**Product**
A four-wheel-steering agricultural robot platform: a battery-powered carrier that straddles crop rows, with every wheel driven and steered.

**Who needs it**
- Vegetable growers, contractors and research farms that weed, sow or scout over growing crops.
- Tractors are too heavy for these beds and need wide headlands.

**What it must do**
- Carry 300 kg of deck or implements.
- Drive at about 6 km/h, travel sideways and turn on the spot.
- Climb a 15° slope loaded, and hold there with the power off.
- Climb a 150 mm step at a crawl, loaded.
- Run 6 hours at 4 km/h, empty, on firm ground.
- Suit different beds: track from 950 to 1200 mm at least, and a wheelbase that changes by 200 mm or more. The farm sets both with hand tools.
- Pass over crops 600 mm tall.

**Limits**
- Empty mass under 400 kg.
- Within 2.0 m long, 1.8 m wide and 1.5 m high at every setting, wheels straight, for the trailer.
- Rain, dust and mud: IP54.
- An emergency stop that a person beside the robot can reach.

**What it must mate with**
- Decks and implements with M8 bolts at 100 mm pitch lengthwise.
- 48 V implements, and controllers on a CAN bus.
- An operator screen with a VESA 75 pattern.
- Two satellite antennas with 5/8-11 threads.

**Volume and supply**
- 100 robots a year.
- We are a mid-sized farm machinery maker. We weld, machine, cut, form and paint metal. Regular suppliers cast, forge, extrude, mould and print parts and assemble electronics. Drives, bearings and fittings come from catalogues.

The designer's answer:

**What the field asks of one wheel**

I design for 320 kg empty and 620 kg loaded. The pieces add up to nearer 360 kg empty, which raises the loads from weight below by about 6%.

- Weight: 620 × 9.81 / 4 = 1.52 kN a wheel. Without suspension, two wheels may carry everything: 3.04 kN each.
- Holding on 15°: 620 × 9.81 × sin 15° = 1.57 kN. On 510 mm tyres that is 1.57 × 0.255 / 4 = 100 N m a wheel. Climbing takes about 117 N m with rolling resistance.
- Step: a 255 mm radius meets a 150 mm edge 232 mm ahead of the axle, so 1.52 × 0.232 = 353 N m. I provide for 380, an estimate still to be tested.
- Peak push: 400 N m / 0.255 m = 1.57 kN at the ground. This sizes the leg, the steering shaft and the frame clamps.

**Main choices**

| Question | Chosen | Alternative | Why it loses |
|---|---|---|---|
| Steering axis | vertical, in the tyre's middle plane | beside the tyre, at least 80 mm off | the peak push adds 1.57 × 80 = 126 N m of steering torque; the drive gives 110 |
| Wheel drive | motor in the leg, 40:1 hub reducer | gearless wheel motor | 400 N m needed; a 115 mm motor peaks at 12 |
| Cross members | two tubes an axle, 166 mm apart | one tube | 1.57 kN × 0.88 m = 1.38 kN m pulls two bolts of one sleeve with at least 6.5 kN each; they are set to 3 kN |
| Wide track | extensions drawn from the tube ends | tubes long enough for 1350 mm | they stick out 250 mm past the sleeves at the narrowest track |

**A frame that slides**

Four 60 × 40 × 3 cross tubes lie on the corner boxes. Hat-shaped sleeves clamp them with M8 bolts. A corner's eight bolts at 3 kN grip on two faces: 8 × 3 × 2 × 0.2 = 9.6 kN against the 1.57 kN push. Pins in slots end the travel at 850 and 1350 mm track, and at 900 and 1200 mm wheelbase. Each aluminium extension moves 95 mm and keeps 120 mm of its shank in the tube.

Two 40 × 40 × 3 ties carry the deck at 943 mm. At the longest wheelbase they span 1034 mm between the inner tubes: 2.95 / 2 × 1.034 / 4 = 0.38 kN m, about 105 MPa at a payload hole. Two equal side rails join the front and rear corners. A wheel at its peak bends them by an estimated 200 MPa at the slot, so all four are S355. Closed M8 rivet nuts take decks and implements.

**Torque at the wheel**

The motor runs at 3.7 N m, and at 10.9 N m for seconds. Through 40:1 at 92% that gives 136 and 401 N m. The hub reducer is rated 300 N m, 600 peak, and 5 kN radial against 3.42 from weight and push together; its side load is to be tested. Its own bearings carry the wheel; the rotor has two 6003 bearings.

The spring-applied brake has 5 N m, or 200 N m at the wheel. More would be worse. Gear losses aside, four such brakes push with 3.14 kN. Stopping sideways down the slope at the narrowest track, the robot stays down while its centre of gravity is below 5.88 × 0.425 / 3.14 = 0.80 m. With 8 N m and good grip that limit falls to 0.50 m, which a full load on this deck exceeds. A tall load can pass 0.80 m too. I estimate that the robot then lifts by less than 2° before it stands, which is to be tested. The satellite receiver therefore has a tilt sensor, by which the controller halves the speed on slopes, and also when the sensor is silent: the robot then stands in half the time and lifts about a quarter as far.

Where two wheels carry all, each must hold 2 × 100 = 200 N m, and 213 at 360 kg empty: gear losses aside, that is more than the brakes give. Each motor needs a second brake that bites about a second later, when the robot should already stand; its size and its room in the leg have to be worked out. The model that follows still lacks this brake, which holds up its release.

**Torque at the steering**

A 400 W servo drives a 100:1 worm reducer. Running, it gives 1.27 × 100 × 0.43 = 55 N m; from rest, 3.8 × 100 × 0.29 = 110 N m. I estimate 35 N m to turn a loaded standing tyre, and 100 while two wheels carry all. The worm holds without a brake.

The worm reducer sees torque only. Two 32008 taper roller bearings take the leg's bending: 1.57 kN × 0.60 m = 0.94 kN m, or 150 MPa in the 40 mm shaft. Their housing is held in two 12 mm plates. In aluminium instead of steel, the eight plates save about 25 kg.

The servo lies level and reaches into a louvred hood. Foam mats keep spray out of the corner box behind it.

**Materials and processes at 100 robots a year**

| Pieces | Material | Process, and what it asks |
|---|---|---|
| Rails, ties; cross tubes | S355; S235 | sawn, slotted, drilled; the cross tube's weld seam stays off the top |
| Tube extensions | 6061 | sawn, milled; grooves clear the tube's seam |
| Sleeves, clamps, tie plates | S235 | laser; all but the plates bent, with an inside radius equal to the thickness |
| Roofs, ribs, panels, legs, hub plates | S235 | laser, tapped, some bent; mostly welded |
| Floors, decks | 6061 | laser, bored, tapped in a jig |
| End walls, bulkheads, hoods, leg covers | DC01 | turret press or laser, bent |
| Steering shafts, housings, spacers | C45 | turned; bearing seats ground |
| Motor housings, caps, rotor carriers | 6061 | turned |
| Rotor shafts, end shields | C45 | turned; the brake disc rubs on the shield |
| Cable cowls | ASA | moulded, 400 a year; 1° draft, one slide |
| Side box shells, doors, battery shelf | DC01 | laser, some bent; welded |
| Box tops, hangers, sills, pads, backplate | S235 | laser or sawn |
| Battery strap and holder | DX51D | laser, bent |
| Mats, strap pad; battery pad | foam; PET | cut from sheet |
| Controller board | FR4 | four layers, machine-placed |
| Screen post, brackets, stop plate | S235 | sawn or laser |
| Antenna masts | 6061 | turned |

Wheels, hub reducers, frameless motors, brakes, worm reducers, servos, drivers, battery, screen, antennas and fasteners are bought.

**Energy, stop and cables**

At 320 kg, driving empty takes 240 W, and 30 Ah would just last 6 h. At 360 kg the 180 W for the wheels grow to 203, which makes 263 W, and 30 Ah would give only 5.5 h. The battery therefore holds 48 V × 40 Ah = 1920 Wh, which gives 7.3 h; with some 25 W for the second brakes it gives 1920 / 288 = 6.7 h. It weighs 17 kg and needs a box 247 mm deep. The control box shares that shell, and both reach outboard, so that the cables between the legs keep their room. All loads together draw 4 × (25 + 10) + 25 + 5 = 170 A, behind a 175 A fuse. The controller holds the mean to the battery's 90 A.

Two stop buttons, at the rear right and the front left, lie in series, and either drops two relays in series. They open the contactor, set the brakes and cut the drivers' torque. One harness enters each corner box. A free loop of 13 mm cable goes on to the leg, so no rotary joint is needed for ±95°. There are no hoses.

**Building it and reaching it again**

1. Weld and coat the frames; build the hub motors aside.
2. Bolt motor, hub and steering shaft to the leg. Lower the floor with its bearing housing over the shaft, then add spacer, upper bearing and nut.
3. Add deck, worm reducer and drivers. Slide the box frame on from the side, then fit servo, panels, hood, leg cover and wheel.
4. Clamp each pair of corners to its cross tubes. Join the two axles by the ties; add rails with side boxes, screen and harness.

Panels, hood and leg cover unscrew for service. The battery slides out after two strap nuts and two plugs. A spare socket on the leg takes 24 V to free the brake of a dead robot.

**Check against the brief**

| Target | Verdict |
|---|---|
| 300 kg payload | to be tested: about 105 MPa in the ties with the load shared, but the whole frame must also stand uneven ground |
| About 6 km/h | met on the level: 62 rpm × 1.60 m = 5.96 km/h |
| Sideways, on the spot | ±95° provided; steering margin of 10% in the worst case, or about 3% at 360 kg empty, to be tested |
| 15° climb and hold | hold met with the weight on all four wheels: brakes 200 N m against 100, or 107 at 360 kg empty. The climb has 136 N m against 117, or about 125 at 360 kg empty: too little to spare on an estimated rolling resistance, which must be measured. With two wheels carrying all, the hold is missed until the second brakes are in, and the climb asks 234 N m, which the motors give only for seconds: how long they stand it has to be worked out and tested |
| 150 mm step | to be tested: 401 N m against 380, but missed on paper at 360 kg empty, which asks about 405. The robot must lose weight, or get drivers with more peak current that bring out the motors' 12 N m, with leg and frame recalculated for the higher push |
| 6 h empty | to be tested: 7.3 h calculated at 360 kg, and 6.7 h with the second brakes |
| Track, wheelbase, hand tools | met, with a jack: 850 to 1350 mm; 300 mm of change |
| 600 mm crops | about 660 mm under the cables between the legs at 1160 mm track; the leg loops hang lower, close beside the legs; slack at narrower and shorter settings to be tested |
| Under 400 kg | met: 320 kg planned, nearer 360 kg by the pieces; second brakes as heavy as the first would add 6 kg |
| Trailer space | met: 1754 × 1696 × about 1280 mm |
| IP54 | to be tested |
| Emergency stop | reach met: from every side a button lies at most 0.55 m in, where the rear one alone would be up to 1.15 m in from the left side and out of reach from the front; stopping on the slope to be tested |
| M8 at 100 mm, 48 V, CAN, VESA 75, 5/8-11 | met: seven M8 nuts at 100 mm pitch in each rail and tie; a 48 V 25 A socket and a CAN socket; screen holes 75 × 75 mm; two masts with 5/8-11 threads |

I accept these weak spots. Loaded on soft soil, the robot runs only about 2.2 h, or 2.1 h with the second brakes. Without suspension the frame must take the twist; this stays open until the stress on uneven ground is worked out. Each new setting needs the wheels jacked clear, and the antennas must move inboard before the track is narrowed.

design.py (build123d, millimetres) builds the pieces and their assembly, and ends with product, the parts list, where each made piece names the folder of its shop programs. Its other words: bodies: what moves as one, the first standing still; joins: how the copies of a body hold; joints: a tree, each at 0 in the pose drawn; stops: copies that meet at the end of a range; loops: pins that close a linkage; couples: gears, screws, belts and cables; rolls: how it runs on the floor; cables: drawn only; order: each copy with the way it comes from, and how far; show: about six seconds of the product at work; along: threaded on before the wire is fixed; carries: the load of its use; yearly: how many are made in a year; spec: the ratings, loads, sizes and flows of such a product; drives: what moves each axis; tools: tool points with their payload. Part 1 of 5:

FILE: design.py
"""Four-wheel-drive, four-wheel-steering field carrier: x across, y lengthwise from the screen, z up."""
import math
from collections import defaultdict, namedtuple

from build123d import *


# ---- Axes ----
TRACK, TRACK_RANGE = 1160, (850, 1350)
WHEELBASE, WHEELBASE_RANGE = 1030, (900, 1200)
TYRE_D = 510
AXLE_Z = TYRE_D / 2
STEER_RANGE, STEER_STOP = 95, 100  # the controller's limit and the hard stop
STEER_RATIO, WHEEL_RATIO = 100, 40
DOOR_SWING = 100
TRACK_TRAVEL = [(t - TRACK) / 2 for t in TRACK_RANGE]
BASE_TRAVEL = [(w - WHEELBASE) / 2 for w in WHEELBASE_RANGE]
EXTENSION_TRAVEL = [0, TRACK_TRAVEL[1]]

# ---- Corner box: heights from its lower edge, +y toward the hood ----
BOX_Z, BOX_H, BOX_W = 589, 274, 196
BOX_Y, BOX_KNEE, BOX_FOOT_Y = 184, 91, 139
PANEL_T, WALL_T, ROOF_T, RIB_T, RIB_W = 3, 2, 8, 8, 18
PLATE_T, FLOOR_Z, DECK_Z = 12, 5, 74
FLOOR_L, DECK_L = 274, 300
ROOF_LAP = 4  # over the bulkhead's bend
SILL_W, SILL_T, SILL_SCREW_X, SILL_SCREW_Y, SILL_PIN_X, SILL_PIN_L = 25, 6, (-78, 0, 78), 128, 30, 20
RIB_SCREWS = [(173, 258), (173, 150), (171, 89), (140, 27)]
PLATE_SCREWS = (-114, 0, 114)
HOOD_Y, HOOD_TOP, HOOD_KNEE, HOOD_HEEL, HOOD_LIP = 270, 268, 97, 146, 116
HOOD_SCREW_X, HOOD_TAB_Y, HOOD_TAB_SCREW, HOOD_LIP_SCREW = 60, 206, 197, 126
LOUVRE_L, LOUVRE_W, LOUVRE_H = 56, 16, 7
LOUVRES = [(x, 139 + 23 * row) for x in (-44, 44) for row in range(5)]
FILTER, FILTER_T, FILTER_Z, SERVO_MAT = (170, 130), 5, 185, (186, 136)  # mats behind the end wall's louvres and round the servo
CLINCH_SHANK = 5.4  # self-clinching nut M4
BULKHEAD_W, BULKHEAD_WINDOW, BULKHEAD_WINDOW_Z = 192, (168, 120), 162
COWL_W, COWL_H, COWL_D, COWL_WALL, COWL_Z = 64, 80, 42, 3, 219
COWL_FLANGE, COWL_HOLE, COWL_DRAFT = (90, 66), 20.4, 1
COWL_SCREWS = [(x, y) for x in (-39, 39) for y in (-26, 26)]
COWL_WINDOW = (50, 56)

# ---- Steering, in the box's heights ----
SHAFT_FLANGE_D, SHAFT_FLANGE_T, SHAFT_BOLT_R = 98, 8, 39
SHAFT_PILOT_D, SHAFT_PILOT_L, NECK_D = 40, 4, 50
TAPER_D, TAPER_OD, TAPER_T, TAPER_CUP = 40, 68, 19, 14.5  # taper roller bearing 32008
SEAL_OD, SEAL_W = 72, 8  # shaft seal 50 x 72 x 8
SHOULDER_Z, BEARING_GAP, SPACER_BORE, SPACER_D = 11, 24, 40.1, 47
LOWER_CUP_Z = SHOULDER_Z + TAPER_T
UPPER_CUP_Z = LOWER_CUP_Z + BEARING_GAP
NUT_Z, NUT_H, NUT_D = UPPER_CUP_Z + TAPER_T, 9, 58  # shaft nut M40 x 1.5
RELIEF_D, RELIEF_W, THREAD_END = 37.6, 3, 83
STUB_D, STUB_END, STEER_KEY, STEER_KEY_Z = 25, 179, (8, 7, 50, 4), 136  # DIN 6885 key: width, height, length, depth
HOUSING_D, HOUSING_TOP_D, HOUSING_BORE, HOUSING_FOOT, HOUSING_TOP = 84, 80, 60, 1, 79
HOUSING_FLANGE_D, HOUSING_FLANGE_T, HOUSING_BOLT_R = 116, 10, 50
DOG_R, DOG_D, DOG_L = 70, 14, 12
WORM_BASE = DECK_Z + PLATE_T
WORM_X, WORM_Z, WORM_FACE, WORM_H, WORM_FOOT_T = 50, 50, 95, 97, 10  # worm reducer size 50, from its foot
WORM_BOLT_R, WORM_BOLT_ANGLES = 66, (90, 150, 210, 270)
SERVO_SQUARE, SERVO_L, SERVO_PILOT, SERVO_PCD, SERVO_SHAFT = 60, 135, 50, 70, 14  # 60 mm servo flange
SERVO_SOCKETS, SERVO_WAIST = (22, 56), 38.4  # power and encoder; width between the notches for the flange screws
DRIVER_SIZE, DRIVER_EARS, DRIVER_Y = (140, 30, 95), 78, (-98, -132)
RESISTOR, RESISTOR_EARS, RESISTOR_EAR_T, RESISTOR_Y = (135, 60, 30), 75, 2, 89  # brake resistor on the floor

# ---- Leg: from the wheel's centre, +x away from the robot's middle ----
LEG_TOP, LEG_TOP_T, LEG_W, CHEEK_T, WEB_T = 308, 10, 156, 5, 3
LEG_TIP, LEG_TIP_H, LEG_BACK = 58, 32, -146
LEG_THROAT, LEG_WAIST, LEG_KNEE, CHEEK_FOOT = (-62, 258), 150, 78, 22
HUB_FACE, HUB_PLATE_T, HUB_PLATE_TOP, HUB_PLATE_BORE = -34, 10, 80, 120.2
COVER_X, COVER_EDGE, COVER_T, COVER_CENTRE = -150, -102, 2, 25
COVER_PLAY = 0.5  # a side, for the coats and the weldments' scatter
COVER_R = LEG_W / 2 + CHEEK_T + COVER_PLAY + COVER_T
COVER_SCREWS = [(-110, 261), (-110, 167), (-110, 92), (-110, 43), (-138, 92), (-138, 43)]
COVER_PORTS, PORT_D, PORT_CLEAR = [(-130, 259), (-124, 68)], 16, 24
GRILLE_D, GRILLE_SLOTS, GRILLE_PITCH, GRILLE_W = 102, 12, 8, 3.5
BLOCK, BLOCK_X, BLOCK_EARS, BLOCK_SOCKET = (44, 60, 50), -122, 40, 6  # the leg's connector block
COVER_SLASHES, SLASH_W = [((72, 262), (39, 219)), ((39, 117), (72, 74))], 6

# ---- Hub motor: along its axis from the hub plate, +z away from the wheel ----
MOTOR_SPIGOT_D, MOTOR_NOSE, MOTOR_FLANGE_D, MOTOR_FLANGE_T, MOTOR_BOLT_R = 120, -14, 154, 8, 71
MOTOR_D, MOTOR_L, MOTOR_WALL, MOTOR_LEAD_Z, MOTOR_LEAD_D = 130, 44, -1, 37, 8
STATOR_D, STATOR_BORE, STATOR_Z, STATOR_L, WINDING_L, STATOR_RIM = 115, 87, 7, 25, 6.5, 2.8  # frameless motor 115 x 25
ROTOR_BORE, ROTOR_Z, ROTOR_L, AIR_GAP = 72, 5, 29, 0.6
WINDING_ROOM = 111.4
BALL_D, BALL_OD, BALL_W, BALL_SHOULDER = 17, 35, 10, 29  # ball bearing 6003
SHIELD_T, SHIELD_SPIGOT, SHIELD_BOSS_D, SHIELD_BOSS_Z, SHIELD_BOLT_R = 5, 2, 48, 36, 61
BRAKE_D, BRAKE_L, BRAKE_BOLT_R, BRAKE_HUB = 103, 42.8, 45, (30, 20)
BRAKE_Z = MOTOR_L + SHIELD_T
ENCODER_D, ENCODER_L, ENCODER_EARS, ENCODER_SHAFT = 38, 7, 23, 8
ENCODER_Z = BRAKE_Z + BRAKE_L
BELL_D, BELL_BORE, BELL_END, BELL_END_T, BELL_FLANGE_T, BELL_NOTCH = 111, 105, 102, 2, 4, 8  # the motor's cap
O_RING, O_GROOVE = (108, 2), (2.5, 1.55)  # bore and cord; width and depth
LEAD_D, LEAD_Z, LEAD_HOLE, BRAKE_LEAD_R, BRAKE_LEAD_ANGLE = 4, ENCODER_Z + ENCODER_L / 2, 6, 39, 14  # where encoder's and brake's leads leave
ROTOR_SHAFT_D, ROTOR_SEAT_D, ROTOR_COLLAR_D, ROTOR_COLLAR_Z, ROTOR_NOSE, ROTOR_STEP = 14, 20, 22, 3, -40, 72
MOTOR_KEY, MOTOR_KEY_Z = (5, 5, 16, 3), (-27, 59)
CARRIER_KEY, CARRIER_KEY_Z = (6, 6, 20, 3.5), 19
WAVE_OD, WAVE_BORE, WAVE_T, WAVE_H = 34.6, 29, 0.4, 1.7  # wave spring washer at its working height; 3.8 when free

# ---- Wheel: +z away from the leg ----
HUB_D, HUB_FLANGE, CAP_D, CAP_END, WHEEL_BOLT_R, DISC_T = 156, 15, 116, 36, 69, 3.5
RIM_LINE = [(162, 40), (156, 40), (150, 34), (148, 27), (138, 24), (133, 16)]  # 12 inch drop-centre rim
TYRE_LINE = [(155, 37.5), (163, 37.5), (176, 52, 40), (242, 52, 34)]  # half sections, as (radius, z, rounding)
TYRE_ROOM = [(140, 28), (166, 28), (180, 45, 25), (234, 45, 27)]
TREAD_BAR, TREAD_BAR_W, TREAD_BLOCK = [(-24, 3), (-5, 27), (2, 64)], 23, (46, 36, 44, 17)
TREAD_LINE, TREAD_PITCHES = [(211, 47), (220, 55), (241, 55), (247, 48), (252, 32), (TYRE_D / 2, 14)], 16

# ---- Frame ----
ROOF_Z = BOX_Z + BOX_H
TUBE, TUBE_WALL, TUBE_R, PLUG_HEAD = 40, 3, 6, 4
CROSS_W, CROSS_L, CROSS_Y = 60, 1284, 83
HEAD_L = 20  # of the extension in each end of a cross tube
SHANK_L, SHANK_PLAY, SHANK_CHAMFER, SHANK_TIP = 215, 0.4, 2.5, 25
SHANK_WINDOW, SHANK_NECK, SHANK_GROOVE = (160, 24), (16, 28), 3  # the neck's length and height
SEAM_W, SEAM_DEPTH = 12, 1.5  # grooves along the shank, which clear the weld seam inside the cross tube
RAIL_L, TIE_X = 1400, 227
PAYLOAD_HOLES = (-670, -300, -200, -100, 0, 100, 200, 300, 670)
RIVET_D, RIVET_HEAD, RIVET_L, RIVET_THREAD = 11, 14, 26, (9, 21)  # rivet nut M8 in each payload hole
ACCESSORY_X, ACCESSORY_Y = (292, 324), -17  # screws up through the cross tube
PIN_D, PIN_L, PIN_PROUD, SLOT_W, TRACK_PIN_X = 6, 10, 5, 9, 68  # pins in slots end each setting
CABLE_TIE_X, CABLE_TIE_W, CABLE_TIE_DROP, CABLE_TIE_BAND = 42, 40, 40, (7.6, 1.5)  # loose loops under the tie plates
CLAMP_GAP, CLAMP_PLAY = 0.5, 1
SLEEVE_T, SLEEVE_L, SLEEVE_FLANGE, SLEEVE_BOLTS = 5, 164, 66, (58, 53)
CLAMP_T, CLAMP_FLANGE, CLAMP_BOLT_X = 3, 50, 39
RAIL_CLAMP_L, RAIL_CLAMP_T, TIE_CLAMP_L, TIE_PLATE_T = 60, 5, 264, 6
TIE_BOLT_Y = [side * CROSS_Y + off for side in (-1, 1) for off in (-36, 36)]
TIE_Z = ROOF_Z + TUBE
RAIL_Z = TIE_Z + SLEEVE_T

# ---- Side boxes: heights from the bottom, +x toward the door ----
CASE_H, CASE_Y, CASE_FOOT_Y, CASE_KNEE, CASE_X, CASE_T, CASE_TOP_T = 227, 238, 218, 139, 123.5, 2, 4
CASE_OUT = 27.5  # the middle of each box lies that far outside its rail
OPENING, DOOR, DOOR_Z = (358, 189), (390, 219), 113
GASKET_W, GASKET_T, GASKET_WALL, GASKET_GAP = 9, 5.5, 1, 4  # hollow seal, which the shut door squeezes by a quarter
FOAM_T, FOAM_GAP = 3, 2  # the battery's strap squeezes its pad by a third
DOOR_RIB, DOOR_RIB_Y = (320, 3, 15), 82
HANGER_Y, HANGER_L, HANGER_H, HANGER_WALL = 148, 176, 30, 2.5
COLLAR, COLLAR_WALL, COLLAR_R = 50, 4, 8
GUSSET, GUSSET_T = (45, 41), 4
COLLAR_SHIFT = TUBE / 2 + COLLAR_WALL - COLLAR / 2 - CASE_OUT  # the rail bears on the collar's upper and outer walls
CASE_Z = RAIL_Z + TUBE + COLLAR_WALL - COLLAR - HANGER_H - CASE_H
DOOR_X = CASE_X + GASKET_GAP + CASE_T
HINGE_PAD_W, DOOR_PAD_T, CASE_PAD_T = 15, 6, 12  # tapped pads under the leaves, so that no screw pierces the box
HINGE_BASE, HINGE_TOP, HINGE_LEAF = -1.5, 3.5, 20  # from the pin
HINGE_X, HINGE_Y, HINGE_Z, HINGE_L, HINGE_SCREW = DOOR_X + DOOR_PAD_T - HINGE_BASE, -DOOR[0] / 2 - 2, (43, 187), 36, (13, 10)
LOCK_Y, LOCK_D, LOCK_FLATS = 158, 19, 16
WASHER_T, WASHER_GAP, WASHER_OD = 1, 0.8, {12: 15, 16: 19, 19: 25, 20: 25, 22: 28}  # rubber under each gland, lock, switch and socket, squeezed by a fifth
CONTROL_LOCKS, BATTERY_LOCKS = (0,), (-50, 50)
DISPLAY_Y, BUTTON_Y, SWITCH_Y = -42, 32, 84
SOCKET_X, SOCKETS = 34.5, {"Charger socket": -46, "Implement socket": 0, "Bus socket": 46}
AERIAL_AT, AERIAL_STUD = (-89.5, 80), 14  # on the control box's top
GLAND_Z, BATTERY_GLANDS = 199, {"plus": 165, "minus": 200}
CONTROL_GLANDS = {"rear right": (-200, 20), "rear left": (-160, 20), "minus": (-123, 16), "plus": (-90, 16), "screen": (-53, 20), "stop": (-20, 12),
                  "right antenna": (8, 12), "left antenna": (36, 12), "front stop": (130, 12), "front left": (160, 20), "front right": (200, 20)}
STUD_Y, FOOT_Y = 166, 175
BACKPLATE_Z, BACKPLATE_H, BACKPLATE_T, BACKPLATE_RISE, BACKPLATE_STUDS = 101, 162, 4, 10, (-60, 60)
BOARD, BOARD_AT, BOARD_T, STANDOFF_L = (130, 86), (78, 35), 1.6, 10
BOARD_HOLES = [(x, y) for x in (-60, 0, 60) for y in (-38, 38)]
BOARD_PLUGS = {"supply": (-48, -33), "coil": (-35, -33), "bus": (-17, -33), "satellite": (20, -33), "radio": (42, -33),
               "stop": (-44, 33), "front stop": (56, 0), "screen": (-20, 33), "door": (20, 33), "implement": (42, 33)}
MODULES = {"Contactor": ((-108, -45), (50, 50, 58)), "Converter": ((-26, -42), (56, 70, 32)), "Fuse block": ((-100, 38), (66, 70, 30)),
           "Radio receiver": ((-22, 40), (32, 46, 16)), "Satellite receiver": ((80, -48), (96, 52, 28))}  # place and size
MODULE_EAR = 6
BATTERY, PAD_T, STRAP_W, STRAP_Z = (220, 300, 160), 3, 40, 113
TERMINALS, TERMINALS_X, POLE_Y, POLE_PIN = (30, 120, 24), 63.5, 40, (12, 18)  # two sockets on the battery, facing the door
HANDLE, HANDLE_Z = (24, 130, 14), 138  # on the battery's front
FUSE, FUSE_EAR_T, FUSE_LEAD = (80, 24, 46), 4, 38  # the main fuse's holder, and how high its leads enter
SHELF_W, SHELF_RISE, SHELF_FOOT = 240, 12, 142  # brings the battery level with the door's sill
HOLDER_L, HOLDER_LEGS, HOLDER_STUDS = 140, (50, 28), [(-50, 16), (50, 16)]

# ---- Screen, antennas and one stop button on the rearmost cross tube, the other on the foremost ----
POST, POST_WALL, POST_X, POST_FOOT, POST_L = 30, 3, 85, 758, 370
POST_CLAMP, POST_BOLTS, POST_FRONT_T, POST_BACK_T = (80, 72), (48, 54), 12, 8
SCREEN, SCREEN_TILT, SCREEN_RISE, VESA = (250, 168, 25), 17.5, 62, 75
BRACKET_T, BRACKET_W, BRACKET_LAP, BRACKET_REACH = 4, 95, 20, 100
STOP_X, STOP_BOX, STOP_BASE_H, STOP_H, STOP_GUARD, STOP_FIX = 308, 68, 32, 64, 38, (40, 54)
STOP_PLATE, STOP_PLATE_T, STOP_OFFSET = (58, 92), 10, 25
ANTENNA_X, ANTENNA_D, ANTENNA_PLUG = 458, 138, (-12, -46)
FOOT_D, FOOT_H, MAST_D, MAST_L = 76, 12, 20, 53
MAST_THREAD = (15.875, 2.309, 14)  # 5/8-11 survey thread: diameter, pitch, length

SLIP, SEAT, TAPER_SEAT = 0.04, 0.012, 0.03  # on the diameter: a spigot's play, a bearing's grip on its shaft, and a taper cup's
CONE_PLAY = 0.016  # g6 under the upper taper cone, so that the lower one slides over that seat
KEY_GRIP = 0.02  # on the width
PITCH = {3: 0.5, 4: 0.7, 5: 0.8, 6: 1.0, 8: 1.25, 12: 1.0}
COUNTERSINK = {4: 9.2, 5: 11.4, 6: 13.6}  # for ISO 10642 heads
CLEAR = {3: 3.4, 4: 4.5, 5: 5.5, 6: 6.6, 8: 9}
UP, DOWN, RIGHT, LEFT, AHEAD, BACK = (0, 0, 1), (0, 0, -1), (1, 0, 0), (-1, 0, 0), (0, 1, 0), (0, -1, 0)
ON_BASE = (Align.CENTER, Align.CENTER, Align.MIN)
SIDES = (-1, 1)


# ======== Helpers ========
Bore = namedtuple("Bore", "at along d depth tap blind")
Fold = namedtuple("Fold", "plane path t r")  # sheet that lies left of a path with sharp corners; r is the inside radius


def tapped(size, points, along, depth, blind=False):
    return [Bore(p, along, size, depth, True, blind) for p in points]


def drilled(d, points, along, depth, blind=False):
    return [Bore(p, along, d, depth, False, blind) for p in points]


def tap_drill(size):
    return round(size - PITCH[size] + 0.001, 1)


def pilot_depth(bore):
    return bore.depth + 3 * PITCH[bore.d]


def at(point, axis=UP, x_dir=None):
    return Location(Plane(origin=point, z_dir=axis, x_dir=x_dir))


def ring(radius, count, z=0, start=0):
    return [polar(radius, start + 360 * k / count, z) for k in range(count)]


def polar(radius, angle, z=0):
    return (radius * math.cos(math.radians(angle)), radius * math.sin(math.radians(angle)), z)


def grid(width, height, z=0):
    return [(a * width / 2, b * height / 2, z) for a in SIDES for b in SIDES]


def lifted(points, z):
    return [(p[0], p[1], z) for p in points]


def cut_holes(bores):
    """Cuts the holes from the part being built; a blind hole gets the drill's point, and a blind thread its deeper pilot."""
    tools = []
    for bore in bores:
        outline = [(bore.d / 2, 0), (bore.d / 2, bore.depth), (0, bore.depth)]
        if bore.blind and bore.tap:
            core, deep = tap_drill(bore.d) / 2, pilot_depth(bore)
            outline[-1:] = [(core, bore.depth), (core, deep), (0, deep + 0.6 * core)]
        elif bore.blind:
            outline[-1] = (0, bore.depth + 0.3 * bore.d)
        section = Face(Wire.make_polygon([(r, 0, z) for r, z in [(0, 0), *outline]]))
        tools.append(Solid.revolve(section, 360, Axis.Z).moved(at(bore.at, bore.along)))
    add(tools, mode=Mode.SUBTRACT)


def cut_round_holes(d, points, depth):
    """Plain holes from z = 0 upward."""
    with Locations(*[p[:2] for p in points]):
        Cylinder(d / 2, depth, align=ON_BASE, mode=Mode.SUBTRACT)


def cut_countersinks(size, points):
    """In the face on z = 0."""
    with Locations(*[p[:2] for p in points]):
        Cone(COUNTERSINK[size] / 2, 0, COUNTERSINK[size] / 2, align=ON_BASE, mode=Mode.SUBTRACT)


def rod(d, low, high, mode=Mode.ADD):
    with Locations((0, 0, low)):
        Cylinder(d / 2, high - low, align=ON_BASE, mode=mode)


def outline(points):
    """A sketch of the polygon; a third number rounds that corner."""
    turn = sum(a[0] * b[1] - a[1] * b[0] for a, b in zip(points, [*points[1:], points[0]]))
    with BuildSketch() as sketch:
        Polygon(*[p[:2] for p in (points if turn > 0 else points[::-1])], align=None)
        for p in points:
            if len(p) == 3:
                fillet(sketch.vertices().sort_by_distance((p[0], p[1], 0))[0], p[2])
    return sketch.sketch


def turned(points, mode=Mode.ADD):
    """Revolves (radius, z) points about z."""
    revolve(Plane.XZ * outline(points), Axis.Z, mode=mode)


def hexagon(across_flats, low, high, mode=Mode.ADD):
    extrude(Plane.XY.offset(low) * outline([p[:2] for p in ring(across_flats / math.sqrt(3), 6)]), high - low, mode=mode)


def rounded(width, height, radius, centre=(0, 0)):
    return outline([(centre[0] + a * width / 2, centre[1] + b * height / 2, radius) for a, b in ((-1, -1), (1, -1), (1, 1), (-1, 1))])


def beside(path, distance):
    """The path moved to its left."""
    points = [Vector(p) for p in path]
    normals = [Vector(UP).cross(b - a).normalized() for a, b in zip(points, points[1:])]
    mitres = [(a + b) / (1 + a.dot(b)) for a, b in zip([normals[0], *normals], [*normals, normals[-1]])]
    return [((p + m * distance).X, (p + m * distance).Y) for p, m in zip(points, mitres)]


def folded(fold):
    """The section of a bent sheet."""
    near, far = list(fold.path), beside(fold.path, fold.t)
    for k in range(1, len(near) - 1):
        a, b, c = (Vector(p) for p in fold.path[k - 1:k + 2])
        left = (b - a).cross(c - b).Z > 0
        near[k] = (*near[k], fold.r + fold.t * left)
        far[k] = (*far[k], fold.r + fold.t * (not left))
    return fold.plane * outline(near + far[::-1])


def hat(plane, width, height, flange, t, gap):
    """A hat section over a bar of that width and height; its flanges stand off by the gap, so that the bolts squeeze."""
    half = width / 2
    return Fold(plane, [(-flange, gap), (-half, gap), (-half, height), (half, height), (half, gap), (flange, gap)], t, t)


def box_tube(plane, width, height, wall, radius, length):
    extrude(plane * rounded(width, height, radius), length / 2, both=True)
    extrude(plane * rounded(width - 2 * wall, height - 2 * wall, radius - wall), length / 2, both=True, mode=Mode.SUBTRACT)


def keyway(key, shaft_d, z):
    """A closed keyway on the +x side of a shaft along z."""
    width, _, length, depth = key
    width -= KEY_GRIP
    with BuildSketch(Plane.YZ.offset(shaft_d / 2 - depth)) as slot:
        with Locations((0, z)):
            SlotOverall(length, width, rotation=90)
    extrude(slot.sketch, depth + 1, mode=Mode.SUBTRACT)


def keyway_top(d, key):
    """From the axis to the floor of a hub's keyway, DIN 6885."""
    return d / 2 + key[1] - key[3] + 0.3


def keyed_bore(d, key, low, high):
    rod(d, low, high, Mode.SUBTRACT)
    with Locations((0, 0, low)):
        Box(keyway_top(d, key), key[0], high - low, align=(Align.MIN, Align.CENTER, Align.MIN), mode=Mode.SUBTRACT)


# ======== Frame ========
def setting_slot(pin, travel):
    """Middle and length of the slot that stops a pin at both ends of its travel."""
    return pin + sum(travel) / 2, travel[1] - travel[0] + PIN_D


RAIL_SLOT = setting_slot(WHEELBASE / 2 - CROSS_Y, BASE_TRAVEL)
CROSS_SLOT = setting_slot(TRACK / 2 - TRACK_PIN_X, TRACK_TRAVEL)
PAYLOAD_POINTS = [(0, y, TUBE) for y in PAYLOAD_HOLES]
RAIL_HOLES = drilled(RIVET_D, PAYLOAD_POINTS, DOWN, TUBE_WALL)
ACCESSORY_POINTS = [(x, ACCESSORY_Y, 0) for x in ACCESSORY_X]
SHANK_W, SHANK_H = (size - 2 * TUBE_WALL - SHANK_PLAY for size in (CROSS_W, TUBE))
SHANK_FOOT, SHANK_TOP = ((TUBE + side * SHANK_H) / 2 for side in SIDES)
WINDOW_X = SHANK_TIP - SHANK_L + SHANK_WINDOW[0] / 2
EXTENSION_PIN_X = CROSS_L / 2 + SHANK_TIP - SHANK_L + EXTENSION_TRAVEL[1] + PIN_D / 2  # the window's inner end meets this pin
GRUB_X, GRUB_L = SHANK_TIP / 2 - SHANK_L, 20
GRUB_Z = TUBE - TUBE_WALL - GRUB_L
EXTENSION_HOLES = drilled(CLEAR[8], [(GRUB_X, 0, SHANK_FOOT)], UP, 11, blind=True) + tapped(8, [(GRUB_X, 0, SHANK_TOP)], DOWN, SHANK_H - 11)
CROSS_HOLES = (drilled(PIN_D + 0.2, [(side * TIE_X, 0, 0) for side in SIDES], UP, TUBE) + drilled(CLEAR[5], ACCESSORY_POINTS, UP, TUBE)
               + drilled(PIN_D, [(side * EXTENSION_PIN_X, 0, TUBE) for side in SIDES], DOWN, TUBE_WALL))


def make_rail():
    """Side rail and middle tie alike; flush rivet nuts on top take the payload's bolts. A wheel at its peak bends a side rail by 200 MPa at the slot."""
    with BuildPart() as rail:
        box_tube(Plane(origin=(0, 0, TUBE / 2), x_dir=RIGHT, z_dir=BACK), TUBE, TUBE, TUBE_WALL, TUBE_R, RAIL_L)
        with BuildSketch():
            with Locations(*[(0, side * RAIL_SLOT[0]) for side in SIDES]):
                SlotOverall(RAIL_SLOT[1], SLOT_W, rotation=90)
        extrude(amount=TUBE_WALL, mode=Mode.SUBTRACT)
        cut_holes(RAIL_HOLES)
        with Locations(*PAYLOAD_POINTS):
            Cone(0, RIVET_HEAD / 2, RIVET_HEAD / 2, align=(Align.CENTER, Align.CENTER, Align.MAX), mode=Mode.SUBTRACT)
    return rail.part


def make_cross_tube():
    """Welded tube; its seam lies in a flank or in the slotted face, never on top."""
    with BuildPart() as tube:
        box_tube(Plane(origin=(0, 0, TUBE / 2), x_dir=AHEAD, z_dir=RIGHT), CROSS_W, TUBE, TUBE_WALL, TUBE_R, CROSS_L)
        with BuildSketch():
            with Locations(*[(side * CROSS_SLOT[0], 0) for side in SIDES]):
                SlotOverall(CROSS_SLOT[1], SLOT_W)
        extrude(amount=TUBE_WALL, mode=Mode.SUBTRACT)
        cut_holes(CROSS_HOLES)
        cut_countersinks(5, ACCESSORY_POINTS)
    return tube.part


SHANK_LINE = [(-SHANK_NECK[0] / 2, SHANK_W / 2), (2 * SHANK_CHAMFER - SHANK_L, SHANK_W / 2), (-SHANK_L, SHANK_W / 2 - SHANK_CHAMFER)]
SHANK_LINE += [(x, -y) for x, y in SHANK_LINE[::-1]]


def make_tube_extension():
    """Its head closes a cross tube's end, at x = 0. For a wider track it is drawn out, so that the head stays under the sleeve's outer bolts;
    120 of the shank are then still in the tube, and a wheel at its peak bends it by 95 MPa."""
    neck_l, neck_h = SHANK_NECK
    with BuildPart() as bar:
        extrude(Plane.XY.offset(SHANK_FOOT) * outline(SHANK_LINE), SHANK_H)
        chamfer(bar.faces().filter_by(Axis.Z).edges().filter_by(lambda edge: edge.center().X < -neck_l), SHANK_CHAMFER)
        with Locations((-neck_l / 2, 0, TUBE / 2)):
            Box(neck_l, CROSS_W, TUBE, mode=Mode.SUBTRACT)
            Box(neck_l, SHANK_W, neck_h)
            with Locations(*[(0, side * SHANK_W / 2) for side in SIDES]):
                Cylinder(neck_l / 2, TUBE, mode=Mode.SUBTRACT)
        extrude(Plane.YZ * rounded(CROSS_W, TUBE, TUBE_R, (0, TUBE / 2)), HEAD_L)
        with BuildSketch():
            with Locations((WINDOW_X, 0)):
                SlotOverall(*SHANK_WINDOW)
        extrude(amount=TUBE, mode=Mode.SUBTRACT)
        with Locations((-SHANK_L, 0, SHANK_FOOT)):  # the corner's stop pin passes here
            Box(4 * SHANK_TIP, neck_l, 2 * SHANK_GROOVE, mode=Mode.SUBTRACT)
        with BuildSketch(Plane.YZ.offset(-SHANK_L)):  # the tube's seam passes here
            with Locations((0, SHANK_FOOT)):
                Rectangle(neck_l, 2 * SEAM_DEPTH)
            with Locations(*[(side * SHANK_W / 2, TUBE / 2) for side in SIDES]):
                Rectangle(2 * SEAM_DEPTH, SEAM_W)
        extrude(amount=SHANK_L - neck_l / 2, mode=Mode.SUBTRACT)
        cut_holes(EXTENSION_HOLES)
    return bar.part


SLEEVE_FOLD = hat(Plane.YZ, CROSS_W + CLAMP_PLAY, TUBE, SLEEVE_FLANGE, SLEEVE_T, CLAMP_GAP)
CLAMP_FOLD = hat(Plane.XZ, TUBE + CLAMP_PLAY, TUBE, CLAMP_FLANGE, CLAMP_T, CLAMP_GAP)
RAIL_CLAMP_FOLD = hat(Plane.XZ, TUBE + CLAMP_PLAY, TUBE, CLAMP_FLANGE, RAIL_CLAMP_T, CLAMP_GAP)
RAIL_CLAMP_HOLES = drilled(10, [(side * CLAMP_BOLT_X, 0, CLAMP_GAP) for side in SIDES], UP, RAIL_CLAMP_T)  # clear the weld collars of the studs
SLEEVE_POINTS = grid(2 * SLEEVE_BOLTS[0], 2 * SLEEVE_BOLTS[1], CLAMP_GAP)
SLEEVE_HOLES = drilled(PIN_D, [(0, 0, TUBE)], UP, SLEEVE_T) + drilled(CLEAR[8], SLEEVE_POINTS, UP, SLEEVE_T)
TIE_POINTS = [(side * CLAMP_BOLT_X, y) for side in SIDES for y in TIE_BOLT_Y]
TIE_PLATE_HOLES = tapped(6, [(0, side * CROSS_Y, 0) for side in SIDES], UP, TIE_PLATE_T)  # these screws peg the tubes apart while the clamp is slack


def make_sleeve():
    """At 3 kN a bolt, a corner's two sleeves hold 9.6 kN by friction. A wheel at its peak pushes with 1.57 kN, 0.88 m below them,
    and tilts the corner with 2.5 kN a bolt, at every track."""
    with BuildPart() as sleeve:
        extrude(folded(SLEEVE_FOLD), SLEEVE_L / 2, both=True)
        cut_holes(SLEEVE_HOLES)
    return sleeve.part


def make_rail_clamp():
    """Its studs are set to 3 kN, which bends the flanges by 190 MPa; a wheel at its peak pulls on each with 2.3 kN."""
    with BuildPart() as clamp:
        extrude(folded(RAIL_CLAMP_FOLD), RAIL_CLAMP_L / 2, both=True)
        cut_holes(RAIL_CLAMP_HOLES)
    return clamp.part


def make_tie_clamp():
    with BuildPart() as clamp:
        extrude(folded(CLAMP_FOLD), TIE_CLAMP_L / 2, both=True)
        cut_round_holes(CLEAR[8], TIE_POINTS, 2 * CLAMP_T)
    return clamp.part


def make_tie_plate():
    with BuildPart() as plate:
        extrude(rounded(2 * CLAMP_FLANGE + 4, TIE_CLAMP_L, 5), TIE_PLATE_T)
        cut_round_holes(CLEAR[8], TIE_POINTS, TIE_PLATE_T)
        cut_round_holes(9, grid(2 * CABLE_TIE_X, CABLE_TIE_W + 4), TIE_PLATE_T)
        cut_holes(TIE_PLATE_HOLES)
    return plate.part


# ======== Corner box ========
def wall_y(z):
    return BOX_FOOT_Y + (BOX_Y - BOX_FOOT_Y) * z / BOX_KNEE


ROOF_UNDER = BOX_H - ROOF_T
RIB_FOOT = FLOOR_Z + PLATE_T
END_WALL_FOLD = Fold(Plane.YZ, [(BOX_FOOT_Y, 0), (BOX_Y, BOX_KNEE), (BOX_Y, BOX_H)], WALL_T, WALL_T)
BULKHEAD_FOLD = Fold(Plane.YZ, [(wall_y(10), 10), (BOX_Y, BOX_KNEE), (BOX_Y, HOOD_TOP - 2 * WALL_T), (HOOD_TAB_Y, HOOD_TOP - 2 * WALL_T)], WALL_T, WALL_T)
HOOD_FOLD = Fold(Plane.YZ, [(HOOD_LIP, FLOOR_Z - WALL_T), (HOOD_HEEL, FLOOR_Z - WALL_T), (HOOD_Y, HOOD_KNEE), (HOOD_Y, HOOD_TOP), (BOX_Y + ROOF_LAP + 1, HOOD_TOP)], WALL_T, WALL_T)
PANEL_POINTS = ([(side * y, z) for side in SIDES for y, z in RIB_SCREWS]
                + [(y, z + PLATE_T / 2) for z in (FLOOR_Z, DECK_Z) for y in PLATE_SCREWS])
STOP_ANGLE = STEER_STOP + 2 * math.degrees(math.asin(DOG_D / 2 / DOG_R))
STOP_POINTS = [polar(DOG_R, -90 + side * STOP_ANGLE) for side in SIDES]
WORM_POINTS = [polar(WORM_BOLT_R, angle) for angle in WORM_BOLT_ANGLES]
ROOF_HOLES = (tapped(8, [(x, y + side * CROSS_Y, ROOF_T) for side in SIDES for x, y, _ in SLEEVE_POINTS], DOWN, ROOF_T)
              + drilled(PIN_D, [(side * TRACK_PIN_X, -CROSS_Y, ROOF_T) for side in SIDES], DOWN, PIN_L - PIN_PROUD, blind=True))
RIB_HOLES = tapped(6, [(y, z, RIB_T) for y, z in RIB_SCREWS], DOWN, RIB_T)
SILL_L, SILL_Y = BOX_W - 2 * RIB_T, round(wall_y(RIB_FOOT) - 1.15 * WALL_T - SILL_W / 2, 1)
SILL_HOLES = (tapped(6, [(x, SILL_SCREW_Y - SILL_Y, 0) for x in SILL_SCREW_X], UP, SILL_T)
              + drilled(PIN_D, [(SILL_PIN_X, SILL_SCREW_Y - SILL_Y, 0)], UP, SILL_T))
SILL_SCREWS = [(x, side * SILL_SCREW_Y, 0) for side in SIDES for x in SILL_SCREW_X]
SILL_PINS = [(side * SILL_PIN_X, side * SILL_SCREW_Y, 0) for side in SIDES]
RESISTOR_POINTS = [(side * RESISTOR_EARS, RESISTOR_Y, PLATE_T) for side in SIDES]
BULKHEAD_HOLES = drilled(CLINCH_SHANK, [(side * HOOD_SCREW_X, HOOD_TAB_SCREW, HOOD_TOP - WALL_T) for side in SIDES], DOWN, WALL_T)
HOOD_HOLES = [(side * HOOD_SCREW_X, y, z) for side in SIDES for y, z in ((HOOD_TAB_SCREW, HOOD_TOP - WALL_T), (HOOD_LIP_SCREW, FLOOR_Z - WALL_T))]
INNER_PANEL_HOLES = tapped(3, [(x, COWL_Z + y, PANEL_T) for x, y in COWL_SCREWS], DOWN, PANEL_T)
EDGE_HOLES = [bore for side in SIDES for bore in tapped(6, [(side * BOX_W / 2, y, PLATE_T / 2) for y in PLATE_SCREWS], (-side, 0, 0), 16, blind=True)]
FLOOR_HOLES = (tapped(6, ring(HOUSING_BOLT_R, 6, PLATE_T), DOWN, PLATE_T)
               + tapped(8, [(x, y, PLATE_T) for x, y, _ in STOP_POINTS], DOWN, PLATE_T)
               + tapped(4, [(side * HOOD_SCREW_X, HOOD_LIP_SCREW, PLATE_T) for side in SIDES] + RESISTOR_POINTS, DOWN, PLATE_T)
               + drilled(CLEAR[6], SILL_SCREWS, UP, PLATE_T) + drilled(PIN_D, SILL_PINS, UP, PLATE_T)
               + tapped(12, [(0, -DOG_R, PLATE_T)], DOWN, PLATE_T))  # M12 x 1 for the home sensor
DECK_HOLES = (tapped(8, [(x, y, PLATE_T) for x, y, _ in WORM_POINTS], DOWN, PLATE_T)
              + tapped(4, [(side * DRIVER_EARS, y, PLATE_T) for side in SIDES for y in DRIVER_Y], DOWN, PLATE_T))


def punch_louvres(face_y):
    """Two columns of five louvres, open downward, in a wall whose outside faces +y."""
    with BuildPart() as hood:
        extrude(Plane.YZ * outline([(0, -LOUVRE_W / 2), (LOUVRE_H, -LOUVRE_W / 2), (0, LOUVRE_W / 2)]), LOUVRE_L / 2, both=True)
        ends = [(-LOUVRE_L / 2, 0), (LOUVRE_L / 2, 0), (LOUVRE_L / 2 - LOUVRE_H, LOUVRE_H), (LOUVRE_H - LOUVRE_L / 2, LOUVRE_H)]
        extrude(outline(ends), LOUVRE_W, both=True, mode=Mode.INTERSECT)
    for sink, mode in ((0, Mode.ADD), (WALL_T, Mode.SUBTRACT)):
        with Locations(*[(x, face_y - sink, z) for x, z in LOUVRES]):
            add(hood.part, mode=mode)


def make_roof():
    with BuildPart() as roof:
        with Locations((0, WALL_T - BOX_Y)):
            Box(BOX_W, 2 * BOX_Y - WALL_T + ROOF_LAP, ROOF_T, align=(Align.CENTER, Align.MIN, Align.MIN))
        cut_holes(ROOF_HOLES)
    return roof.part


def make_rib():
    """Dog-leg strip that joins roof and wall and takes the side panel's screws"""
    edges = []
    for inset in (WALL_T, WALL_T + RIB_W):
        foot, knee, top = beside(END_WALL_FOLD.path, inset)
        start = foot[0] + (knee[0] - foot[0]) * (RIB_FOOT - foot[1]) / (knee[1] - foot[1])
        edges.append([(start, RIB_FOOT), (*knee, WALL_T), (top[0], ROOF_UNDER)])
    with BuildPart() as rib:
        extrude(outline(edges[0] + edges[1][::-1]), RIB_T)
        cut_holes(RIB_HOLES)
    return rib.part


def make_sill():
    """Closes the box between floor and wall; the floor is pinned and screwed under it"""
    with BuildPart() as sill:
        Box(SILL_L, SILL_W, SILL_T, align=ON_BASE)
        cut_holes(SILL_HOLES)
    return sill.part


def make_end_wall():
    with BuildPart() as wall:
        extrude(folded(END_WALL_FOLD), BOX_W / 2, both=True)
        punch_louvres(BOX_Y)
    return wall.part


def make_bulkhead():
    """The wall behind the hood; the steering servo and the cooling air pass its window"""
    with BuildPart() as wall:
        extrude(folded(BULKHEAD_FOLD), BULKHEAD_W / 2, both=True)
        extrude(Plane.XZ.offset(-BOX_Y) * rounded(*BULKHEAD_WINDOW, 5, (0, BULKHEAD_WINDOW_Z)), WALL_T, mode=Mode.SUBTRACT)
        cut_holes(BULKHEAD_HOLES)
    return wall.part


def make_hood():
    with BuildPart() as hood:
        extrude(folded(HOOD_FOLD), BOX_W / 2, both=True)
        punch_louvres(HOOD_Y)
        cut_holes(drilled(CLEAR[4], HOOD_HOLES, UP, WALL_T))
    return hood.part


def make_hood_cheek():
    _, heel, knee, top, _ = beside(HOOD_FOLD.path, WALL_T)
    end = (BOX_Y - 1, top[1])
    toe = (heel[0] + (knee[0] - heel[0]) * 0.03, heel[1] + (knee[1] - heel[1]) * 0.03)
    with BuildPart() as cheek:
        extrude(outline([toe, (*knee, WALL_T), (*top, WALL_T), end, (end[0], BOX_KNEE), (wall_y(14) - 1, 14)]), WALL_T)
    return cheek.part


def make_filter_mat():
    """Open-pored foam, glued along its rim: air passes, dust and spray don't"""
    with BuildPart() as mat:
        extrude(rounded(*FILTER, 5), FILTER_T)
    return mat.part


def make_servo_mat():
    """Covers the bulkhead's window and hugs the servo, so that what gets into the hood stays there"""
    with BuildPart() as mat:
        with BuildSketch():
            RectangleRounded(*SERVO_MAT, 5)
            with Locations((WORM_X, BULKHEAD_WINDOW_Z - WORM_BASE - WORM_Z)):
                Rectangle(SERVO_SQUARE, SERVO_WAIST, mode=Mode.SUBTRACT)
                Rectangle(SERVO_WAIST, SERVO_SQUARE, mode=Mode.SUBTRACT)
        extrude(amount=FILTER_T)
    return mat.part


def make_outer_panel():
    """Bears all round on roof, ribs and floor. It and the cowl are bedded in flange sealant, which is left out"""
    half = [(BOX_FOOT_Y, 0, 3), (BOX_Y, BOX_KNEE, 3), (BOX_Y, BOX_H, 3)]
    with BuildPart() as panel:
        extrude(outline(half + [(-y, z, r) for y, z, r in half[::-1]]), PANEL_T)
        cut_round_holes(CLEAR[6], PANEL_POINTS, PANEL_T)
    return panel.part


def make_inner_panel():
    with BuildPart() as panel:
        add(make_outer_panel())
        extrude(rounded(*COWL_WINDOW, 6, (0, COWL_Z)), PANEL_T, mode=Mode.SUBTRACT)
        cut_holes(INNER_PANEL_HOLES)
    return panel.part


COWL_LEAN = math.tan(math.radians(COWL_DRAFT))
COWL_MOUTHS = {"Loop gland": at((0, COWL_D / 2 * COWL_LEAN - COWL_H / 2, COWL_D / 2), (0, -1, COWL_LEAN)), "Gland M20": Pos(0, 0, COWL_D)}


def cowl_body(inset):
    with BuildPart() as body:
        extrude(rounded(COWL_W - 2 * inset, COWL_H - 2 * inset, 9 - inset), COWL_D - inset, taper=COWL_DRAFT)
        fillet(body.edges().group_by(Axis.Z)[-1], 5 - inset)
    return body.part


def make_cable_cowl():
    """Carries two glands over the inner panel's window: the harness in front, the leg's loop below."""
    with BuildPart() as cowl:
        add(cowl_body(0))
        extrude(rounded(*COWL_FLANGE, 6), COWL_WALL)
        root = cowl.edges().filter_by_position(Axis.Z, COWL_WALL - 0.01, COWL_WALL + 0.01).filter_by(Axis.Y)
        fillet(root.filter_by(lambda edge: abs(edge.center().X) < COWL_W / 2), COWL_WALL / 2)
        add(cowl_body(COWL_WALL), mode=Mode.SUBTRACT)
        cut_round_holes(CLEAR[3], COWL_SCREWS, COWL_WALL)
        cut_holes(drilled(COWL_HOLE, [(0, 0, COWL_D)], DOWN, COWL_WALL) + drilled(COWL_HOLE, [(0, -COWL_H / 2, COWL_D / 2)], AHEAD, 2 * COWL_WALL))
    return cowl.part


def bearing_plate(length, bore, holes):
    with BuildPart() as plate:
        Box(BOX_W, length, PLATE_T, align=ON_BASE)
        rod(bore, 0, PLATE_T, Mode.SUBTRACT)
        cut_holes(holes + EDGE_HOLES)
    return plate.part


def make_floor():
    with BuildPart() as floor:
        add(bearing_plate(FLOOR_L, HOUSING_D, FLOOR_HOLES))
        cut_countersinks(6, SILL_SCREWS)
    return floor.part


def make_deck():
    return bearing_plate(DECK_L, HOUSING_TOP_D, DECK_HOLES)


# ======== Steering ========
FLANGE_Z = AXLE_Z + LEG_TOP - BOX_Z
HOUSING_SEAT = FLOOR_Z + PLATE_T
SEAL_Z = SHOULDER_Z - 1 - SEAL_W
# Turned outlines, as (radius, z), from the lower end to the upper
SHAFT_LINE = [((SHAFT_PILOT_D - SLIP) / 2 - 0.8, FLANGE_Z - SHAFT_PILOT_L), ((SHAFT_PILOT_D - SLIP) / 2, FLANGE_Z - SHAFT_PILOT_L + 0.8),
              ((SHAFT_PILOT_D - SLIP) / 2, FLANGE_Z), (SHAFT_FLANGE_D / 2, FLANGE_Z), (SHAFT_FLANGE_D / 2, FLANGE_Z + SHAFT_FLANGE_T),
              (NECK_D / 2 + 2, FLANGE_Z + SHAFT_FLANGE_T), (NECK_D / 2, FLANGE_Z + SHAFT_FLANGE_T + 2), (NECK_D / 2, SHOULDER_Z - 2.5), (NECK_D / 2 - 1.2, SHOULDER_Z),
              ((TAPER_D + SEAT) / 2, SHOULDER_Z), ((TAPER_D + SEAT) / 2, LOWER_CUP_Z + 1), ((TAPER_D - CONE_PLAY) / 2, LOWER_CUP_Z + 3), ((TAPER_D - CONE_PLAY) / 2, NUT_Z - 2),
              (TAPER_D / 2, NUT_Z), (TAPER_D / 2, THREAD_END - 1.2), (TAPER_D / 2 - 1.2, THREAD_END),
              ((STUB_D - 0.02) / 2, THREAD_END), ((STUB_D - 0.02) / 2, STUB_END - 1), ((STUB_D - 0.02) / 2 - 1, STUB_END)]
SHAFT_RELIEF = (NUT_Z + 0.5 - RELIEF_W, NUT_Z + 0.5)
HOUSING_OUTSIDE = [((HOUSING_D - SLIP) / 2 - 1, HOUSING_FOOT), ((HOUSING_D - SLIP) / 2, HOUSING_FOOT + 1), ((HOUSING_D - SLIP) / 2, HOUSING_SEAT),
                   (HOUSING_FLANGE_D / 2, HOUSING_SEAT), (HOUSING_FLANGE_D / 2, HOUSING_SEAT + HOUSING_FLANGE_T), (HOUSING_D / 2, HOUSING_SEAT + HOUSING_FLANGE_T),
                   (HOUSING_D / 2, DECK_Z - 1), ((HOUSING_TOP_D - SLIP) / 2, DECK_Z - 1), ((HOUSING_TOP_D - SLIP) / 2, HOUSING_TOP - 1), ((HOUSING_TOP_D - SLIP) / 2 - 1, HOUSING_TOP)]
HOUSING_INSIDE = [(SEAL_OD / 2 + 0.5, HOUSING_FOOT), (SEAL_OD / 2, HOUSING_FOOT + 1), (SEAL_OD / 2, SEAL_Z + SEAL_W), (TAPER_OD / 2 + 0.5, SEAL_Z + SEAL_W),
                  ((TAPER_OD - TAPER_SEAT) / 2, SEAL_Z + SEAL_W + 1), ((TAPER_OD - TAPER_SEAT) / 2, LOWER_CUP_Z), (HOUSING_BORE / 2, LOWER_CUP_Z), (HOUSING_BORE / 2, UPPER_CUP_Z),
                  ((TAPER_OD - TAPER_SEAT) / 2, UPPER_CUP_Z), ((TAPER_OD - TAPER_SEAT) / 2, HOUSING_TOP - 1), (TAPER_OD / 2 + 1, HOUSING_TOP)]
SHAFT_HOLES = drilled(CLEAR[8], ring(SHAFT_BOLT_R, 6, FLANGE_Z), UP, SHAFT_FLANGE_T)
HOUSING_HOLES = drilled(CLEAR[6], ring(HOUSING_BOLT_R, 6, HOUSING_SEAT), UP, HOUSING_FLANGE_T)

def make_steering_shaft():
    with BuildPart() as shaft:
        turned([(0, SHAFT_LINE[0][1]), *SHAFT_LINE, (0, STUB_END)])
        turned([(r, z) for r, z in zip((RELIEF_D / 2, TAPER_D, TAPER_D, RELIEF_D / 2), sorted(SHAFT_RELIEF * 2))], Mode.SUBTRACT)
        keyway(STEER_KEY, STUB_D, STEER_KEY_Z)
        cut_holes(SHAFT_HOLES)
    return shaft.part


def make_cone_spacer():
    """Faced to the length measured on its pair of bearings, less 0.02 for their preload; the nut clamps both cones on it."""
    with BuildPart() as spacer:
        rod(SPACER_D, 0, BEARING_GAP)
        rod(SPACER_BORE, 0, BEARING_GAP, Mode.SUBTRACT)
        chamfer(spacer.edges().filter_by(GeomType.CIRCLE).group_by(Axis.Z)[0], 0.5)
    return spacer.part


def make_bearing_housing():
    with BuildPart() as housing:
        turned(HOUSING_OUTSIDE + HOUSING_INSIDE[::-1])
        cut_holes(HOUSING_HOLES)
    return housing.part


# ======== Leg ========
LEG_UNDER = [(LEG_TIP, LEG_TOP), (LEG_TIP, LEG_TOP - LEG_TIP_H), LEG_THROAT, (LEG_THROAT[0], LEG_WAIST), (HUB_FACE, LEG_KNEE)]
WEB_FOLD = Fold(Plane.XZ, [(HUB_FACE - 2, HUB_PLATE_TOP + 1.5), *LEG_UNDER[-2::-1]], WEB_T, WEB_T)
COVER_FOLD = Fold(Plane.XZ, [(COVER_EDGE, LEG_TOP + COVER_T), (COVER_X, LEG_TOP + COVER_T), (COVER_X, COVER_CENTRE - COVER_R)], COVER_T, COVER_T)
BAND_TOP, BAND_FOOT = LEG_TOP - COVER_T, COVER_CENTRE - COVER_R
BAND_FOLD = Fold(Plane.YZ.offset((COVER_X + COVER_T + COVER_EDGE) / 2),
                 [(-COVER_R, BAND_TOP), (-COVER_R, BAND_FOOT), (COVER_R, BAND_FOOT), (COVER_R, BAND_TOP)], COVER_T, COVER_R - COVER_T)
MOTOR_POINTS = ring(MOTOR_BOLT_R, 8, start=22.5)
CHEEK_HOLES = tapped(5, [(x, z, CHEEK_T) for x, z in COVER_SCREWS], DOWN, CHEEK_T)
LEG_TOP_HOLES = (tapped(8, ring(SHAFT_BOLT_R, 6, LEG_TOP_T) + [(0, side * DOG_R, LEG_TOP_T) for side in SIDES], DOWN, LEG_TOP_T)
                 + tapped(4, [(BLOCK_X, side * BLOCK_EARS, LEG_TOP_T) for side in SIDES], DOWN, LEG_TOP_T))
HUB_PLATE_HOLES = drilled(CLEAR[6], [(x, y, HUB_PLATE_T) for x, y, _ in MOTOR_POINTS], DOWN, HUB_PLATE_T)


def make_leg_cheek():
    tip, chin, throat, waist, knee = LEG_UNDER
    with BuildPart() as cheek:
        extrude(outline([tip, (*chin, 3), (*throat, 10), (*waist, 4), (*knee, 30), (HUB_FACE, CHEEK_FOOT, 3), (LEG_BACK, CHEEK_FOOT, 3), (LEG_BACK, LEG_TOP)]), CHEEK_T)
        cut_round_holes(PORT_CLEAR, COVER_PORTS[1:], CHEEK_T)
        with BuildSketch():  # open to the back, so that the cover comes off with its cable
            with Locations((COVER_PORTS[0][0] - PORT_CLEAR / 2, COVER_PORTS[0][1])):
                SlotCenterToCenter(PORT_CLEAR, PORT_CLEAR)
        extrude(amount=CHEEK_T, mode=Mode.SUBTRACT)
        cut_holes(CHEEK_HOLES)
    return cheek.part


def make_leg_top():
    with BuildPart() as top:
        with Locations((LEG_BACK, 0)):
            Box(LEG_TIP - WEB_T - LEG_BACK, LEG_W, LEG_TOP_T, align=(Align.MIN, Align.CENTER, Align.MIN))
        rod(SHAFT_PILOT_D, 0, LEG_TOP_T, Mode.SUBTRACT)
        cut_holes(LEG_TOP_HOLES)
    return top.part


def make_leg_web():
    with BuildPart() as web:
        extrude(folded(WEB_FOLD), LEG_W / 2, both=True)
    return web.part


def make_hub_plate():
    with BuildPart() as plate:
        with BuildSketch():
            Circle(LEG_W / 2)
            Rectangle(HUB_PLATE_TOP, LEG_W, align=(Align.MIN, Align.CENTER))
            Circle(HUB_PLATE_BORE / 2, mode=Mode.SUBTRACT)
        extrude(amount=HUB_PLATE_T)
        cut_holes(HUB_PLATE_HOLES)
    return plate.part


def cover_outline(radius, top):
    with BuildSketch() as sketch:
        with Locations((0, COVER_CENTRE)):
            Circle(radius)
            Rectangle(2 * radius, top - COVER_CENTRE, align=(Align.CENTER, Align.MIN))
    return sketch.sketch


def make_leg_cover():
    with BuildPart() as cover:
        extrude(folded(COVER_FOLD), COVER_R, both=True)
        extrude(Plane.YZ.offset(COVER_X) * cover_outline(COVER_R, LEG_TOP + COVER_T), COVER_EDGE - COVER_X, mode=Mode.INTERSECT)
        with BuildSketch(Plane.YZ.offset(COVER_X)):
            for k in range(GRILLE_SLOTS):
                y = (k - (GRILLE_SLOTS - 1) / 2) * GRILLE_PITCH
                with Locations((y, COVER_CENTRE)):
                    SlotOverall(2 * math.sqrt((GRILLE_D / 2) ** 2 - y ** 2), GRILLE_W, rotation=90)
            for side in SIDES:
                for (y0, z0), (y1, z1) in COVER_SLASHES:
                    SlotCenterPoint((side * (y0 + y1) / 2, (z0 + z1) / 2), (side * y0, z0), SLASH_W)
        extrude(amount=COVER_T, mode=Mode.SUBTRACT)
    return cover.part


def make_cover_band():
    start, width = Plane.YZ.offset(COVER_X + COVER_T), COVER_EDGE - COVER_X - COVER_T
    with BuildPart() as band:
        extrude(start * cover_outline(COVER_R, BAND_TOP), width)
        extrude(start * cover_outline(COVER_R - COVER_T, BAND_TOP), width, mode=Mode.SUBTRACT)
        for d, points in ((CLEAR[5], COVER_SCREWS), (PORT_D, COVER_PORTS)):
            cut_holes(drilled(d, [(x, -COVER_R, z) for x, z in points], AHEAD, 2 * COVER_R))
    return band.part


# ======== Hub motor ========
BOND = 0.05  # room for the adhesive, on the diameter
MOTOR_OUTSIDE = [((MOTOR_SPIGOT_D - SLIP) / 2 - 1, MOTOR_NOSE), ((MOTOR_SPIGOT_D - SLIP) / 2, MOTOR_NOSE + 1), ((MOTOR_SPIGOT_D - SLIP) / 2, 0),
                 (MOTOR_FLANGE_D / 2, 0), (MOTOR_FLANGE_D / 2, MOTOR_FLANGE_T), (MOTOR_D / 2, MOTOR_FLANGE_T), (MOTOR_D / 2, MOTOR_L)]
MOTOR_INSIDE = [(BALL_SHOULDER / 2, MOTOR_NOSE), (BALL_SHOULDER / 2, MOTOR_WALL - BALL_W), ((BALL_OD - SEAT) / 2, MOTOR_WALL - BALL_W), ((BALL_OD - SEAT) / 2, MOTOR_WALL - 0.5),
                (BALL_OD / 2 + 0.5, MOTOR_WALL), (WINDING_ROOM / 2, MOTOR_WALL), (WINDING_ROOM / 2, STATOR_Z), ((STATOR_D + BOND) / 2, STATOR_Z),
                ((STATOR_D + BOND) / 2, MOTOR_L - 0.5), ((STATOR_D + BOND) / 2 + 0.5, MOTOR_L)]
SHIELD_OUTSIDE = [(SHIELD_BOSS_D / 2 - 1, SHIELD_BOSS_Z), (SHIELD_BOSS_D / 2, SHIELD_BOSS_Z + 1), (SHIELD_BOSS_D / 2, MOTOR_L - SHIELD_SPIGOT),
                  (STATOR_D / 2 - 0.5, MOTOR_L - SHIELD_SPIGOT), (STATOR_D / 2, MOTOR_L - SHIELD_SPIGOT + 0.5), (STATOR_D / 2, MOTOR_L),
                  (MOTOR_D / 2, MOTOR_L), (MOTOR_D / 2, BRAKE_Z)]
SHIELD_INSIDE = [(BALL_OD / 2 + 0.5, SHIELD_BOSS_Z), ((BALL_OD + SEAT) / 2, SHIELD_BOSS_Z + 0.5), ((BALL_OD + SEAT) / 2, SHIELD_BOSS_Z + BALL_W + WAVE_H),
                 (BALL_SHOULDER / 2, SHIELD_BOSS_Z + BALL_W + WAVE_H), (BALL_SHOULDER / 2, BRAKE_Z)]  # H7: this ring slides against the wave washer
CARRIER_OUTSIDE = [(ROTOR_BORE / 2 + 2, ROTOR_COLLAR_Z), (ROTOR_BORE / 2 + 2, ROTOR_Z), ((ROTOR_BORE - BOND) / 2, ROTOR_Z),
                   ((ROTOR_BORE - BOND) / 2, ROTOR_Z + ROTOR_L - 1), ((ROTOR_BORE - BOND) / 2 - 1, ROTOR_Z + ROTOR_L)]
CARRIER_INSIDE = [(ROTOR_SEAT_D / 2 + 0.5, ROTOR_COLLAR_Z), (ROTOR_SEAT_D / 2, ROTOR_COLLAR_Z + 0.5), (ROTOR_SEAT_D / 2, ROTOR_Z + ROTOR_L)]
ROTOR_END = BRAKE_Z + 48
PRESS = 0.04  # on the diameter of the carrier's seat: the fit centres it, and the key drives it
ROTOR_LINE = [(ROTOR_SHAFT_D / 2 - 0.51, ROTOR_NOSE), (ROTOR_SHAFT_D / 2 - 0.01, ROTOR_NOSE + 0.5), (ROTOR_SHAFT_D / 2 - 0.01, MOTOR_WALL - BALL_W - 1),
              (BALL_D / 2 - 0.5, MOTOR_WALL - BALL_W - 1), ((BALL_D + SEAT) / 2, MOTOR_WALL - BALL_W - 0.5), ((BALL_D + SEAT) / 2, MOTOR_WALL),
              (ROTOR_COLLAR_D / 2, MOTOR_WALL), (ROTOR_COLLAR_D / 2, ROTOR_COLLAR_Z), ((ROTOR_SEAT_D + PRESS) / 2, ROTOR_COLLAR_Z),
              ((ROTOR_SEAT_D + PRESS) / 2, SHIELD_BOSS_Z - 1), ((ROTOR_SEAT_D + PRESS) / 2 - 0.3, SHIELD_BOSS_Z), ((BALL_D + SEAT) / 2, SHIELD_BOSS_Z),
              ((BALL_D + SEAT) / 2, SHIELD_BOSS_Z + BALL_W + 0.5), (BALL_D / 2 - 0.5, SHIELD_BOSS_Z + BALL_W + 1), (ROTOR_SHAFT_D / 2 - 0.01, SHIELD_BOSS_Z + BALL_W + 1),
              (ROTOR_SHAFT_D / 2 - 0.01, ROTOR_STEP - 0.5), (ROTOR_SHAFT_D / 2 - 0.51, ROTOR_STEP), ((ENCODER_SHAFT - BOND) / 2, ROTOR_STEP),
              ((ENCODER_SHAFT - BOND) / 2, ROTOR_END - 0.5), (ENCODER_SHAFT / 2 - 0.5, ROTOR_END)]
SHIELD_POINTS = ring(SHIELD_BOLT_R, 6, start=30)
BRAKE_POINTS = ring(BRAKE_BOLT_R, 3, start=60)
